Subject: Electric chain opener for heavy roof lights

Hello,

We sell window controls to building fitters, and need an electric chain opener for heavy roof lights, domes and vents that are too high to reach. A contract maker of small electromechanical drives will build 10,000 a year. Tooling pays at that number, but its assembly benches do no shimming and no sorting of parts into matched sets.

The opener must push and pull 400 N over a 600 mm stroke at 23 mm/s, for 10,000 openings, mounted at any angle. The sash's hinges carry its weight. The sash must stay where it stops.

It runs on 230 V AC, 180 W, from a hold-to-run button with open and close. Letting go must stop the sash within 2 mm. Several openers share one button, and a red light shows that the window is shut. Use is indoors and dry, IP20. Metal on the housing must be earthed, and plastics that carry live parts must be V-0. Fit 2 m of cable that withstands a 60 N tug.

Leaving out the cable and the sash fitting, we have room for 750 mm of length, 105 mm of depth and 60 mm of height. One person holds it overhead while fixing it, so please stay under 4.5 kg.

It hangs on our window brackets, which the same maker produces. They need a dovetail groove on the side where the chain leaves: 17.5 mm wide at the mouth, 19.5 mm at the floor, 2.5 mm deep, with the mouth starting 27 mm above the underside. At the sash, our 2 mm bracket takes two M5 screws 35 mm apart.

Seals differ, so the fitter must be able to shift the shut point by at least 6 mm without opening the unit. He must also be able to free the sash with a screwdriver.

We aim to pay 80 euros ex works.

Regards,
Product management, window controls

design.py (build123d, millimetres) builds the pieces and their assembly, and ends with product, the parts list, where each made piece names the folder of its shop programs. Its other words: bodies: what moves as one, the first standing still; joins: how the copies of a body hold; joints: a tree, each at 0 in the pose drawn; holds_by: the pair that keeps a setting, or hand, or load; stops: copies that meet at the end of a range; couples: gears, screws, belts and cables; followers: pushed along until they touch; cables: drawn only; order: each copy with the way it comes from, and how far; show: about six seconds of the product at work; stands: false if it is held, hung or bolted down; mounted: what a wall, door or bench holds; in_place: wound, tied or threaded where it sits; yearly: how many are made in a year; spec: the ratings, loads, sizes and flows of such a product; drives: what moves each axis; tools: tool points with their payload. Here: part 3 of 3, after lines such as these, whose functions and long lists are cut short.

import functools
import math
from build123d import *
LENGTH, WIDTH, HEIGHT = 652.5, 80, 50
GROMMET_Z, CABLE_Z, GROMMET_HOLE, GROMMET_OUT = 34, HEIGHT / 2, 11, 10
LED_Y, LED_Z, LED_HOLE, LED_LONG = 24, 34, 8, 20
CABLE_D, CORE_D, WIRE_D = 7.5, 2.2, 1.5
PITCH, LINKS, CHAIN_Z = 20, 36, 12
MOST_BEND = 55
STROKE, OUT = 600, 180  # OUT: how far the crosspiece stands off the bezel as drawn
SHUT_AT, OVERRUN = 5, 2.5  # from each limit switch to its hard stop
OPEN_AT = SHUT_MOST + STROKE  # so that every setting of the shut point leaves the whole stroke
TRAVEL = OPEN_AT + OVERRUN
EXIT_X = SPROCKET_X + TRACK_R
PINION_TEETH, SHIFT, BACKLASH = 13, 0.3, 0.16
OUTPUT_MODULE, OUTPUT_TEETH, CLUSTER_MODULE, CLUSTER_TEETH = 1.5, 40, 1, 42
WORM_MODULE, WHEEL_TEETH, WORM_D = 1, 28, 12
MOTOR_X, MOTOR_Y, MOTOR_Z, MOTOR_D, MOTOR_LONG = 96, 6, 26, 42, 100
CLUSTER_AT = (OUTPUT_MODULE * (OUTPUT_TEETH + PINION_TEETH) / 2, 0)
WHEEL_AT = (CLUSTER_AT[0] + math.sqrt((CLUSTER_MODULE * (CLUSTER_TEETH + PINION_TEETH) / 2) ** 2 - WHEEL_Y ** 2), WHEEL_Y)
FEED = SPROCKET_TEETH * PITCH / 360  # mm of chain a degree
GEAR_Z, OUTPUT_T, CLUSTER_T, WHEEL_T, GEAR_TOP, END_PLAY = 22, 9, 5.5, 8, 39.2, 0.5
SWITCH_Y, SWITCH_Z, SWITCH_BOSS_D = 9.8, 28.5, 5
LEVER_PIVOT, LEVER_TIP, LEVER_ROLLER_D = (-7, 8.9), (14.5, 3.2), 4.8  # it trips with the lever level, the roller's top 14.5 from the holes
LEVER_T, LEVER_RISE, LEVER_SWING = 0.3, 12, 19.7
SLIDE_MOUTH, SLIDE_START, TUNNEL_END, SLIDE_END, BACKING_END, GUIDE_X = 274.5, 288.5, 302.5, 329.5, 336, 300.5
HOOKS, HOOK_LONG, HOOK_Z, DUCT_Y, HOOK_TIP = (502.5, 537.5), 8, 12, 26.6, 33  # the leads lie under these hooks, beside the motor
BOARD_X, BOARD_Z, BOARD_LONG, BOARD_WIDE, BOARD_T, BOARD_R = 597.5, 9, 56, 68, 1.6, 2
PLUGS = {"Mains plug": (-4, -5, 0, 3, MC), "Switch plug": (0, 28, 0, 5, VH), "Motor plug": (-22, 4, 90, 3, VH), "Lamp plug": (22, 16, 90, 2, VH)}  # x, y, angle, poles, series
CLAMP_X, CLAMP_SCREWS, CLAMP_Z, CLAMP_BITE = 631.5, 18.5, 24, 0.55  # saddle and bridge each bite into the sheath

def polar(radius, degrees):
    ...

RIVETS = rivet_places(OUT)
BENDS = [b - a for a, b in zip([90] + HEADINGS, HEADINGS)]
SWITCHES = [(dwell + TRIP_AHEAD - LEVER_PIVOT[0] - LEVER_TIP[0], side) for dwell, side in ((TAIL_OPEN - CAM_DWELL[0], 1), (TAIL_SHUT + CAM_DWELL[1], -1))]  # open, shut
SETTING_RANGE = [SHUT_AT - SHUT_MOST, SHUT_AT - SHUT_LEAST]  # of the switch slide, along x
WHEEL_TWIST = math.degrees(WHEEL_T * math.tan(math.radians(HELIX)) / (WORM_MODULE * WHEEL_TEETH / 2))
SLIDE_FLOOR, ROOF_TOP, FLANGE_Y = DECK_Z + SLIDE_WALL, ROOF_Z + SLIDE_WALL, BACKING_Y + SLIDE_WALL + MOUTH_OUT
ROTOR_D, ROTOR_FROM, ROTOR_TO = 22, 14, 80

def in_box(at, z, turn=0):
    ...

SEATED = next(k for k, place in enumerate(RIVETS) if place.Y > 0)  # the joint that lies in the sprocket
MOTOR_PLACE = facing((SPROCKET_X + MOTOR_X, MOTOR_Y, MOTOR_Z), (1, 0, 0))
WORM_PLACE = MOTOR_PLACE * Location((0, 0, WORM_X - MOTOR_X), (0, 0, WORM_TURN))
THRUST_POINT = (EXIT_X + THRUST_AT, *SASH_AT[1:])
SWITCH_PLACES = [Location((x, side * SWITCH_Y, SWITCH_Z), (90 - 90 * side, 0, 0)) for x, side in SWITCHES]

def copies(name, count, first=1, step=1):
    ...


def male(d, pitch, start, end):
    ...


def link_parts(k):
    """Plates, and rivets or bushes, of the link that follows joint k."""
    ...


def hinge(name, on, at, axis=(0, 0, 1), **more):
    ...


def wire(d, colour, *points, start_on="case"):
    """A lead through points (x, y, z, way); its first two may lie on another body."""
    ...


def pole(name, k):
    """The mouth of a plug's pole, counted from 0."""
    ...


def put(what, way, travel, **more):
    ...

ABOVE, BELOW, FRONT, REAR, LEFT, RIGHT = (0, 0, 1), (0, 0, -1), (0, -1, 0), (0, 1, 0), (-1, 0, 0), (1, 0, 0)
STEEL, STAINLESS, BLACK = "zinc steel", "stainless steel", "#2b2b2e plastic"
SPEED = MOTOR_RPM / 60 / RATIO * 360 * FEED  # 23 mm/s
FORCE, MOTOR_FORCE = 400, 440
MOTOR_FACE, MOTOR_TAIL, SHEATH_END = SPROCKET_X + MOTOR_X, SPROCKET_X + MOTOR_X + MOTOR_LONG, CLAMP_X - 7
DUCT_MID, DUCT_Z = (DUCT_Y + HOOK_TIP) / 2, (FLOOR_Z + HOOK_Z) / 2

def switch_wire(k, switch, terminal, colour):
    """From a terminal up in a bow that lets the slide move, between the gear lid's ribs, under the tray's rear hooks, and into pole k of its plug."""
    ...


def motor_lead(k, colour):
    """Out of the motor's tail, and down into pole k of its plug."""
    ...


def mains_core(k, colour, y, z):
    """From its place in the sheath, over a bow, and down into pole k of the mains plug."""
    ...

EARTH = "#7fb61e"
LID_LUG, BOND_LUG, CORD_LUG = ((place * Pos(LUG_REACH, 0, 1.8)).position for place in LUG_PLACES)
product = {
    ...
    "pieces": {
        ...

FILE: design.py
        "Cable grommet": {"bought": "snap-in sleeve grommet for an 11 hole and 7.5 cable", "finish": "black rubber", "material": "rubber EPDM", "grams": 1.1},
        "Bezel sleeve": {"bought": "flanged brass compression limiter M3, 5.5 x 3.5", "finish": "brass", "material": "brass C360"},
        "Slide insert": {"bought": "INSERT M3x4"},
        "Worm pin": {"bought": "spring pin ISO 8752 2x12", "finish": "blackened steel", "material": "spring steel"},
        "Cluster bush": {"bought": "wrapped bronze plain bearing ISO 3547 6x8x8", "finish": "bronze", "material": "phosphor bronze"},
        "Wheel bush": {"bought": "wrapped bronze plain bearing ISO 3547 4x5.5x8", "finish": "bronze", "material": "phosphor bronze"},
        # Machine screws come with a locking patch, except the earth screws, which have serrated washers
        "Lid screw": {"bought": "ISO4762 M4x30"},
        "Rail screw": {"bought": "ISO4762 M4x40"},
        "Short screw": {"bought": "ISO4762 M4x10"},
        "Earth screw": {"bought": "ISO7045 M4x8"},
        "Cap screw": {"bought": "ISO7045 M4x10", "finish": "blackened steel"},
        "Lock washer": {"bought": "serrated lock washer DIN 6798 A 4.3", "finish": STEEL, "material": "spring steel"},
        "Tray screw": {"bought": "ISO7045 M3x8"},
        "Bezel screw": {"bought": "ISO7045 M3x12"},
        "Setting screw": {"bought": "ISO7045 M3x6"},
        "Setting washer": {"bought": "ISO7089 M3"},
        "Tapping screw": {"bought": "TAPPING 2.9x9.5"},
        "Board screw": {"bought": "TAPPING 3x8"},
        "Switch screw": {"bought": "TAPPING 2.2x12"},
        "Case screw": {"bought": "countersunk cross-recess screw ISO 7046 M3x8", "finish": STEEL, "material": "steel", "threads": male(3, 0.5, -1.5, -8)},
        "Crosspiece screw": {"bought": "countersunk cross-recess screw ISO 7046 M5x12, A2", "finish": STAINLESS, "material": "stainless steel", "threads": male(5, 0.8, -2.3, -12)},
        "Magazine screw": {"bought": "countersunk thread-forming screw 3x12", "finish": STEEL, "material": "steel", "threads": male(3, -1.3, -1.5, -12)},
    },
    "bodies": {
        "case": ["Case-1"],
        "sprocket": ["Output shaft-1", "Sprocket-1", "Output gear-1", *copies("Bearing inner ring", 2)],
        "cluster gear": ["Cluster gear-1", *copies("Cluster bush", 2)],
        "worm wheel": ["Worm pinion-1", "Worm wheel-1", *copies("Wheel bush", 2)],
        "rotor": ["Motor rotor-1", "Worm-1", "Worm pin-1"],
        "switch slide": ["Switch slide-1", "Slide insert-1", "Setting screw-1", "Setting washer-1", "Limit switch-2", *copies("Switch screw", 4, 3)],
        "open lever": ["Switch lever-1"],
        "shut lever": ["Switch lever-2"],
        "sash pin": ["Crosspiece-1", "Sash pin-1", *copies("Crosspiece screw", 2)],
        # The rollers spin freely on their bushes, and are counted to their links
        **{f"link {k + 1}": [*link_parts(k)[0], *link_parts(k)[1], *(copies("Roller", k + 1, k) if k % 2 else []), *{0: ["End link-1"], LINKS - 1: ["Tail pin-1", "Stroke cam-1"]}.get(k, [])] for k in range(LINKS)},
    },
    "joins": [
        ["Blind grommet-1", "End cap-1", "snap"], ["Cable grommet-1", "Cable cap-1", "snap"], ["LED-1", "Cable cap-1", "snap"],
        ["Cluster pin-1", "Chain base-1", "press"], ["Wheel pin-1", "Chain base-1", "press"], ["Buffer-1", "Gear housing-1", "press"],
        ["Slide insert-1", "Switch slide-1", "press"], *[[limiter, "Bezel-1", "press"] for limiter in copies("Bezel sleeve", 2)],
        *[[ring, "Output shaft-1", "press"] for ring in copies("Bearing inner ring", 2)],
        *[[bush, seat, "press"] for name, seat in (("Cluster bush", "Cluster gear-1"), ("Wheel bush", "Worm pinion-1")) for bush in copies(name, 2)],
        ["Worm wheel-1", "Worm pinion-1", "press"], ["Worm pin-1", "Worm-1", "press"], ["Worm pin-1", "Motor rotor-1", "press"],
        *[[f"{name}-1", "Board-1", "solder"] for name in PLUGS],
        *[[pin, plate, "stake" if pin.startswith("Rivet") else "press"] for k in range(LINKS) for pin in link_parts(k)[1] for plate in link_parts(k)[0]],
        ["Tail pin-1", f"Bush-{LINKS}", "press"], ["Stroke cam-1", "Tail pin-1", "press"], ["End pin-1", "End link-1", "press"],
    ],
    "joints": [
        {"name": "chain", "type": "slide", "on": "case", "moves": "link 1", "at": [EXIT_X, RIVETS[0].Y, CHAIN_Z], "axis": list(FRONT), "range": [-OUT, TRAVEL - OUT]},
        hinge("sash pin", "link 1", THRUST_POINT, RIGHT, range=[-90, 90], holds_by="load"),
        *[hinge(f"link {k + 1}", f"link {k}", (RIVETS[k].X, RIVETS[k].Y, CHAIN_Z), range=[-BENDS[k], MOST_BEND - BENDS[k]], limp=True) for k in range(1, LINKS)],
        hinge("sprocket", "case", in_box((0, 0), CHAIN_Z).position),
        hinge("cluster gear", "case", in_box(CLUSTER_AT, MOTOR_Z).position),
        hinge("worm wheel", "case", in_box(WHEEL_AT, MOTOR_Z).position),
        hinge("rotor", "case", (MOTOR_PLACE * Pos(0, 0, ROTOR_FROM)).position, RIGHT),
        {"name": "shut setting", "type": "slide", "on": "case", "moves": "switch slide", "at": [GUIDE_X, SWITCH_Y, SLIDE_FLOOR], "axis": list(RIGHT), "range": SETTING_RANGE, "holds_by": ["Setting screw-1", "Case-1"]},
        *[hinge(name, on, (place * Pos(*LEVER_PIVOT)).position, (0, 0, side), range=[-LEVER_SWING, 0])
          for (name, on), place, (_, side) in zip((("open lever", "case"), ("shut lever", "switch slide")), SWITCH_PLACES, SWITCHES)],
    ],
    "stops": [
        {"joint": "chain", "at": -OUT, "between": ["Crosspiece-1", "Bezel-1"]},
        {"joint": "chain", "at": TRAVEL - OUT, "between": ["Stroke cam-1", "Buffer-1"]},
        *[{"joint": "shut setting", "at": end, "between": ["Switch slide-1", "Magazine-1"]} for end in SETTING_RANGE],
    ],
    "couples": [
        {"follows": "sprocket", "drive": "chain", "ratio": -1 / FEED, "between": ["Sprocket-1", f"Roller-{SEATED}"]},
        {"follows": "cluster gear", "drive": "sprocket", "ratio": -OUTPUT_TEETH / PINION_TEETH, "between": ["Cluster gear-1", "Output gear-1"]},
        {"follows": "worm wheel", "drive": "cluster gear", "ratio": -CLUSTER_TEETH / PINION_TEETH, "between": ["Worm pinion-1", "Cluster gear-1"]},
        {"follows": "rotor", "drive": "worm wheel", "ratio": WHEEL_TEETH, "between": ["Worm-1", "Worm wheel-1"]},
    ],
    # The switches' levers are sprung. The links aren't: the sprocket, rail, liner and island guide them from both sides
    "followers": [
        *[{"joint": f"link {k}", "between": [f"Roller-{k}", "Guide rail-1", "Magazine liner-1"], "toward": -1} for k in range(2, LINKS + 1)],
        {"joint": "open lever", "between": ["Switch lever-1", "Stroke cam-1"], "toward": 1},
        {"joint": "shut lever", "between": ["Switch lever-2", "Stroke cam-1"], "toward": 1},
    ],
    # 0.1 N m x 278 x 0.44 (worm) x 0.81 (gears and chain) / 22.3 mm = 440 N; the motor stalls at 1.4 times that.
    # 400 N turn the motor back with 0.032 N m at most, a third of what its brake holds.
    "drives": [{"joint": "chain", "by": ["Motor stator-1", "Motor rotor-1"], "rated": MOTOR_FORCE, "peak": 610, "speed": round(SPEED, 1), "brake": True}],
    # The load acts along the chain only; the sash's hinges carry its weight
    "tools": [{"on": "Crosspiece-1", "at": list(THRUST_POINT), "payload_kg": FORCE / 10}],
    # One rail: 230 V AC, 0.8 A, as OPEN, CLOSE, neutral and earth in a cable of 4 x 0.75 mm2. There is no encoder and no pinch sensor:
    # within reach, the sash is worked by a hold-to-run wall switch, and letting go stops it within 1 mm.
    #   OPEN:  mains plug, fuse F1, relay K1 (coil and make contact), switch plug, open switch (break contact), motor plug, first winding
    #   CLOSE: mains plug, fuse F2, relay K1 (break contact), switch plug, shut switch (break contact), motor plug, second winding
    #   Neutral: motor plug, thermal cut-out, both windings; C1 bridges the windings, and their field lifts the brake.
    #   Lamp: the shut switch's make contact, lamp plug, signal lamp, neutral; it glows while CLOSE is live.
    #   Earth: the cable's core has a lug and a screw of its own on the cap block, which two screws in bare countersinks bond to the case.
    #          A separate lead runs from a second lug on the block to a lug on the gear lid.
    "cables": [
        wire(CABLE_D, "#dcdcd8", (SHEATH_END, 0, CABLE_Z, RIGHT), (LENGTH + GROMMET_OUT, 0, CABLE_Z, RIGHT), (LENGTH + 160, 0, CABLE_Z - 3, (1, 0, -0.03))),  # 2 m long
        mains_core(0, "brown", 0, 1.6), mains_core(1, "blue", -1.6, 0), mains_core(2, "black", 0, -1.6),
        wire(CORE_D, EARTH, (SHEATH_END, 1.6, CABLE_Z, (-1, 0.3, 0.2)), (SHEATH_END - 8, 5, CABLE_Z + 8, ABOVE), (SHEATH_END, 7, CABLE_Z + 15, RIGHT), (CLAMP_X + 7, 13, CABLE_Z + 11, (1, 0.4, -0.7)), (*CORD_LUG, BELOW)),
        wire(CORE_D, EARTH, (*LID_LUG, tuple(polar(1, -25))), (MOTOR_FACE + 17, -DUCT_MID, MOTOR_Z + 2, BELOW), (HOOKS[0] - HOOK_LONG / 2, -DUCT_MID, DUCT_Z, RIGHT), (HOOKS[1] + HOOK_LONG, -DUCT_MID, DUCT_Z, RIGHT),
             (MOTOR_TAIL + 4, -BOARD_WIDE / 2, 16, RIGHT), (BOARD_X + 16, -BOARD_WIDE / 2, 16, RIGHT), (SHEATH_END, -31, CABLE_Z + 2, (0.7, 0.5, 1)), (CLAMP_X + 6, -20, CABLE_Z + 10, (1, 0.6, 0)), (*BOND_LUG, BELOW)),
        # PTFE-insulated leads of 0.5 mm2, rated 600 V
        *[motor_lead(k, colour) for k, colour in enumerate(("brown", "blue", "black"))],
        switch_wire(0, 1, 2, "grey"), switch_wire(1, 0, 2, "orange"), switch_wire(2, 1, 0, "black"), switch_wire(3, 1, 1, "red"), switch_wire(4, 0, 0, "brown"),
        *[wire(WIRE_D, colour, (LENGTH - LED_LONG, LED_Y + y, LED_Z, LEFT), (*pole("Lamp plug", k), BELOW)) for k, (colour, y) in enumerate((("red", -1.2), ("blue", 1.2)))],
    ],
    "order": [
        {"put": ["Chain base-1"]},
        put(["Cluster pin-1", "Wheel pin-1"], ABOVE, 20),
        put("Guide rail-1", ABOVE, 40),
        {"group": "shaft", "steps": [{"put": ["Output shaft-1"]}, put(["Bearing outer ring-1", "Bearing inner ring-1"], BELOW, 10)]},
        put("@shaft", ABOVE, 45),
        put("Sprocket-1", ABOVE, 40),
        put("Gear housing-1", ABOVE, 35),
        put("Buffer-1", ABOVE, 25),
        {"group": "motor", "steps": [
            {"put": ["Motor stator-1", "Motor rotor-1"]},
            put("Worm-1", LEFT, 35),
            put("Worm pin-1", Plane(WORM_PLACE).x_dir, 30)]},
        put("@motor", RIGHT, 50),
        put(copies("Short screw", 2), RIGHT, 110),
        put("Output gear-1", ABOVE, 25),

        {"group": "worm wheel", "steps": [{"put": ["Worm pinion-1"]}, put("Wheel bush-1", BELOW, 10), put("Wheel bush-2", ABOVE, 10), put("Worm wheel-1", BELOW, 10)]},
        put("@worm wheel", ABOVE, 25, lead=360 * WHEEL_T / WHEEL_TWIST, at=list(in_box(WHEEL_AT, MOTOR_Z).position)),
        {"group": "cluster gear", "steps": [{"put": ["Cluster gear-1"]}, put("Cluster bush-1", BELOW, 10), put("Cluster bush-2", ABOVE, 10)]},
        put("@cluster gear", ABOVE, 25),
        put(["Bearing outer ring-2", "Bearing inner ring-2"], ABOVE, 15),  # pressed by its inner ring, with the shaft backed through the base
        put("Gear lid-1", ABOVE, 15),
        put([*copies("Lid screw", 3), *copies("Rail screw", 2), "Short screw-3"], ABOVE, 45),
        *[put(f"{name}-1", ABOVE, 15) for name in ("Earth lug", "Lock washer", "Earth screw")],
        {"group": "magazine", "steps": [
            {"put": ["Magazine-1"]},
            put("Magazine liner-1", ABOVE, 30),
            put(copies("Tapping screw", 2), ABOVE, 25),
            {"group": "switch slide", "steps": [{"put": ["Switch slide-1"]}, put("Slide insert-1", REAR, 8)]},
            put("@switch slide", ABOVE, 20),
            put(["Limit switch-1", "Switch lever-1"], ABOVE, 15),
            put(["Limit switch-2", "Switch lever-2"], ABOVE, 15),
            put(copies("Switch screw", 4), ABOVE, 20)]},
        put("@magazine", ABOVE, 50),
        put("Magazine screw-1", BELOW, 15),
        {"group": "tray", "steps": [
            {"put": ["Electrics tray-1"]},
            {"group": "board", "steps": [{"put": ["Board-1"]}, put([f"{name}-1" for name in PLUGS], ABOVE, 10)]},
            put("@board", ABOVE, 35),
            put(copies("Board screw", 4), ABOVE, 35),
            put("Cap block-2", RIGHT, 15),
            put(copies("Tray screw", 2), ABOVE, 25)]},
        put("@tray", RIGHT, 125),
        put("Magazine screw-2", BELOW, 15),
        # All leads are laid and plugged in now, in the open
        *[put(copies(name, 3, 2), RIGHT, 15) for name in ("Earth lug", "Lock washer", "Earth screw")],
        {"group": "cable cap", "steps": [{"put": ["Cable cap-1"]}, put("Cable grommet-1", RIGHT, 8), put("LED-1", RIGHT, 25)]},
        put("@cable cap", RIGHT, 25),
        put("Cap screw-2", RIGHT, 20),
        put("Cable clamp-1", ABOVE, 20),
        put(copies("Tapping screw", 4, 3), ABOVE, 20),
        put("Case-1", LEFT, LENGTH),
        put(copies("Case screw", 2), ABOVE, 12),
        put("Setting washer-1", REAR, 10),
        put("Setting screw-1", REAR, 12),
        {"group": "chain", "steps": [
            {"put": copies("Outer plate", LINKS, 1, 2)},
            put(copies("Rivet", LINKS - 1), ABOVE, 16),
            {"group": "inner links", "steps": [
                {"put": copies("Inner plate", LINKS, 1, 2)},
                put(copies("Bush", LINKS), ABOVE, 10),
                put(copies("Roller", LINKS), ABOVE, 10),
                put(copies("Inner plate", LINKS, 2, 2), ABOVE, 10)]},
            put("@inner links", ABOVE, 16),
            put(copies("Outer plate", LINKS, 2, 2), ABOVE, 10),
            put("Tail pin-1", BELOW, 20),
            put("Stroke cam-1", ABOVE, 12)]},
        # The chain really goes in before the magazine, tip first round the sprocket. It lies drawn in while the case slides on, and then runs out through the window
        {"put": ["@chain"], "in_place": "threaded"},
        {"group": "bezel", "steps": [{"put": ["Bezel-1"]}, put(copies("Bezel sleeve", 2), FRONT, 12)]},
        put("@bezel", FRONT, OUT + 20),
        put(copies("Bezel screw", 2), FRONT, 20),
        put("End link-1", FRONT, 20),
        put("End pin-1", ABOVE, 20),
        put("Crosspiece-1", FRONT, 20),
        put("Sash pin-1", RIGHT, 55),
        put(copies("Crosspiece screw", 2), ABOVE, 15),
        {"group": "end cap", "steps": [{"put": ["End cap-1"]}, put("Blind grommet-1", LEFT, 8), put("Cap block-1", RIGHT, 15), put("Cap screw-1", LEFT, 20)]},
        put("@end cap", LEFT, 20),
        put(copies("Case screw", 6, 3), BELOW, 12),
    ],
    "show": [
        {"move": {"chain": OPEN_AT - OUT, "sash pin": 25}, "seconds": 2.2},
        {"move": {"chain": SHUT_AT - OUT, "sash pin": 0}, "seconds": 3},
        {"light": True, "seconds": 0.5},
        {"light": False, "move": {"chain": 0}, "seconds": 1},
    ],
    "stands": False,
    "mounted": ["Case-1"],
    "spec": {
        "size": [LENGTH + 2 * GROMMET_OUT, None, HEIGHT],
        "grams": 3700,
        "volts": 230, "watts": 180, "ip": 20,
        "work": [{"drive": "chain", "by": "motor", "out": "chain", "travel": STROKE, "newtons": FORCE, "rated": MOTOR_FORCE}],
        "loads": [{"on": "Crosspiece-1", "newtons": FORCE, "way": [0, 1, 0], "at": list(THRUST_POINT)}, {"on": "Crosspiece-1", "newtons": FORCE, "way": [0, -1, 0], "at": list(THRUST_POINT)}],
    },
}
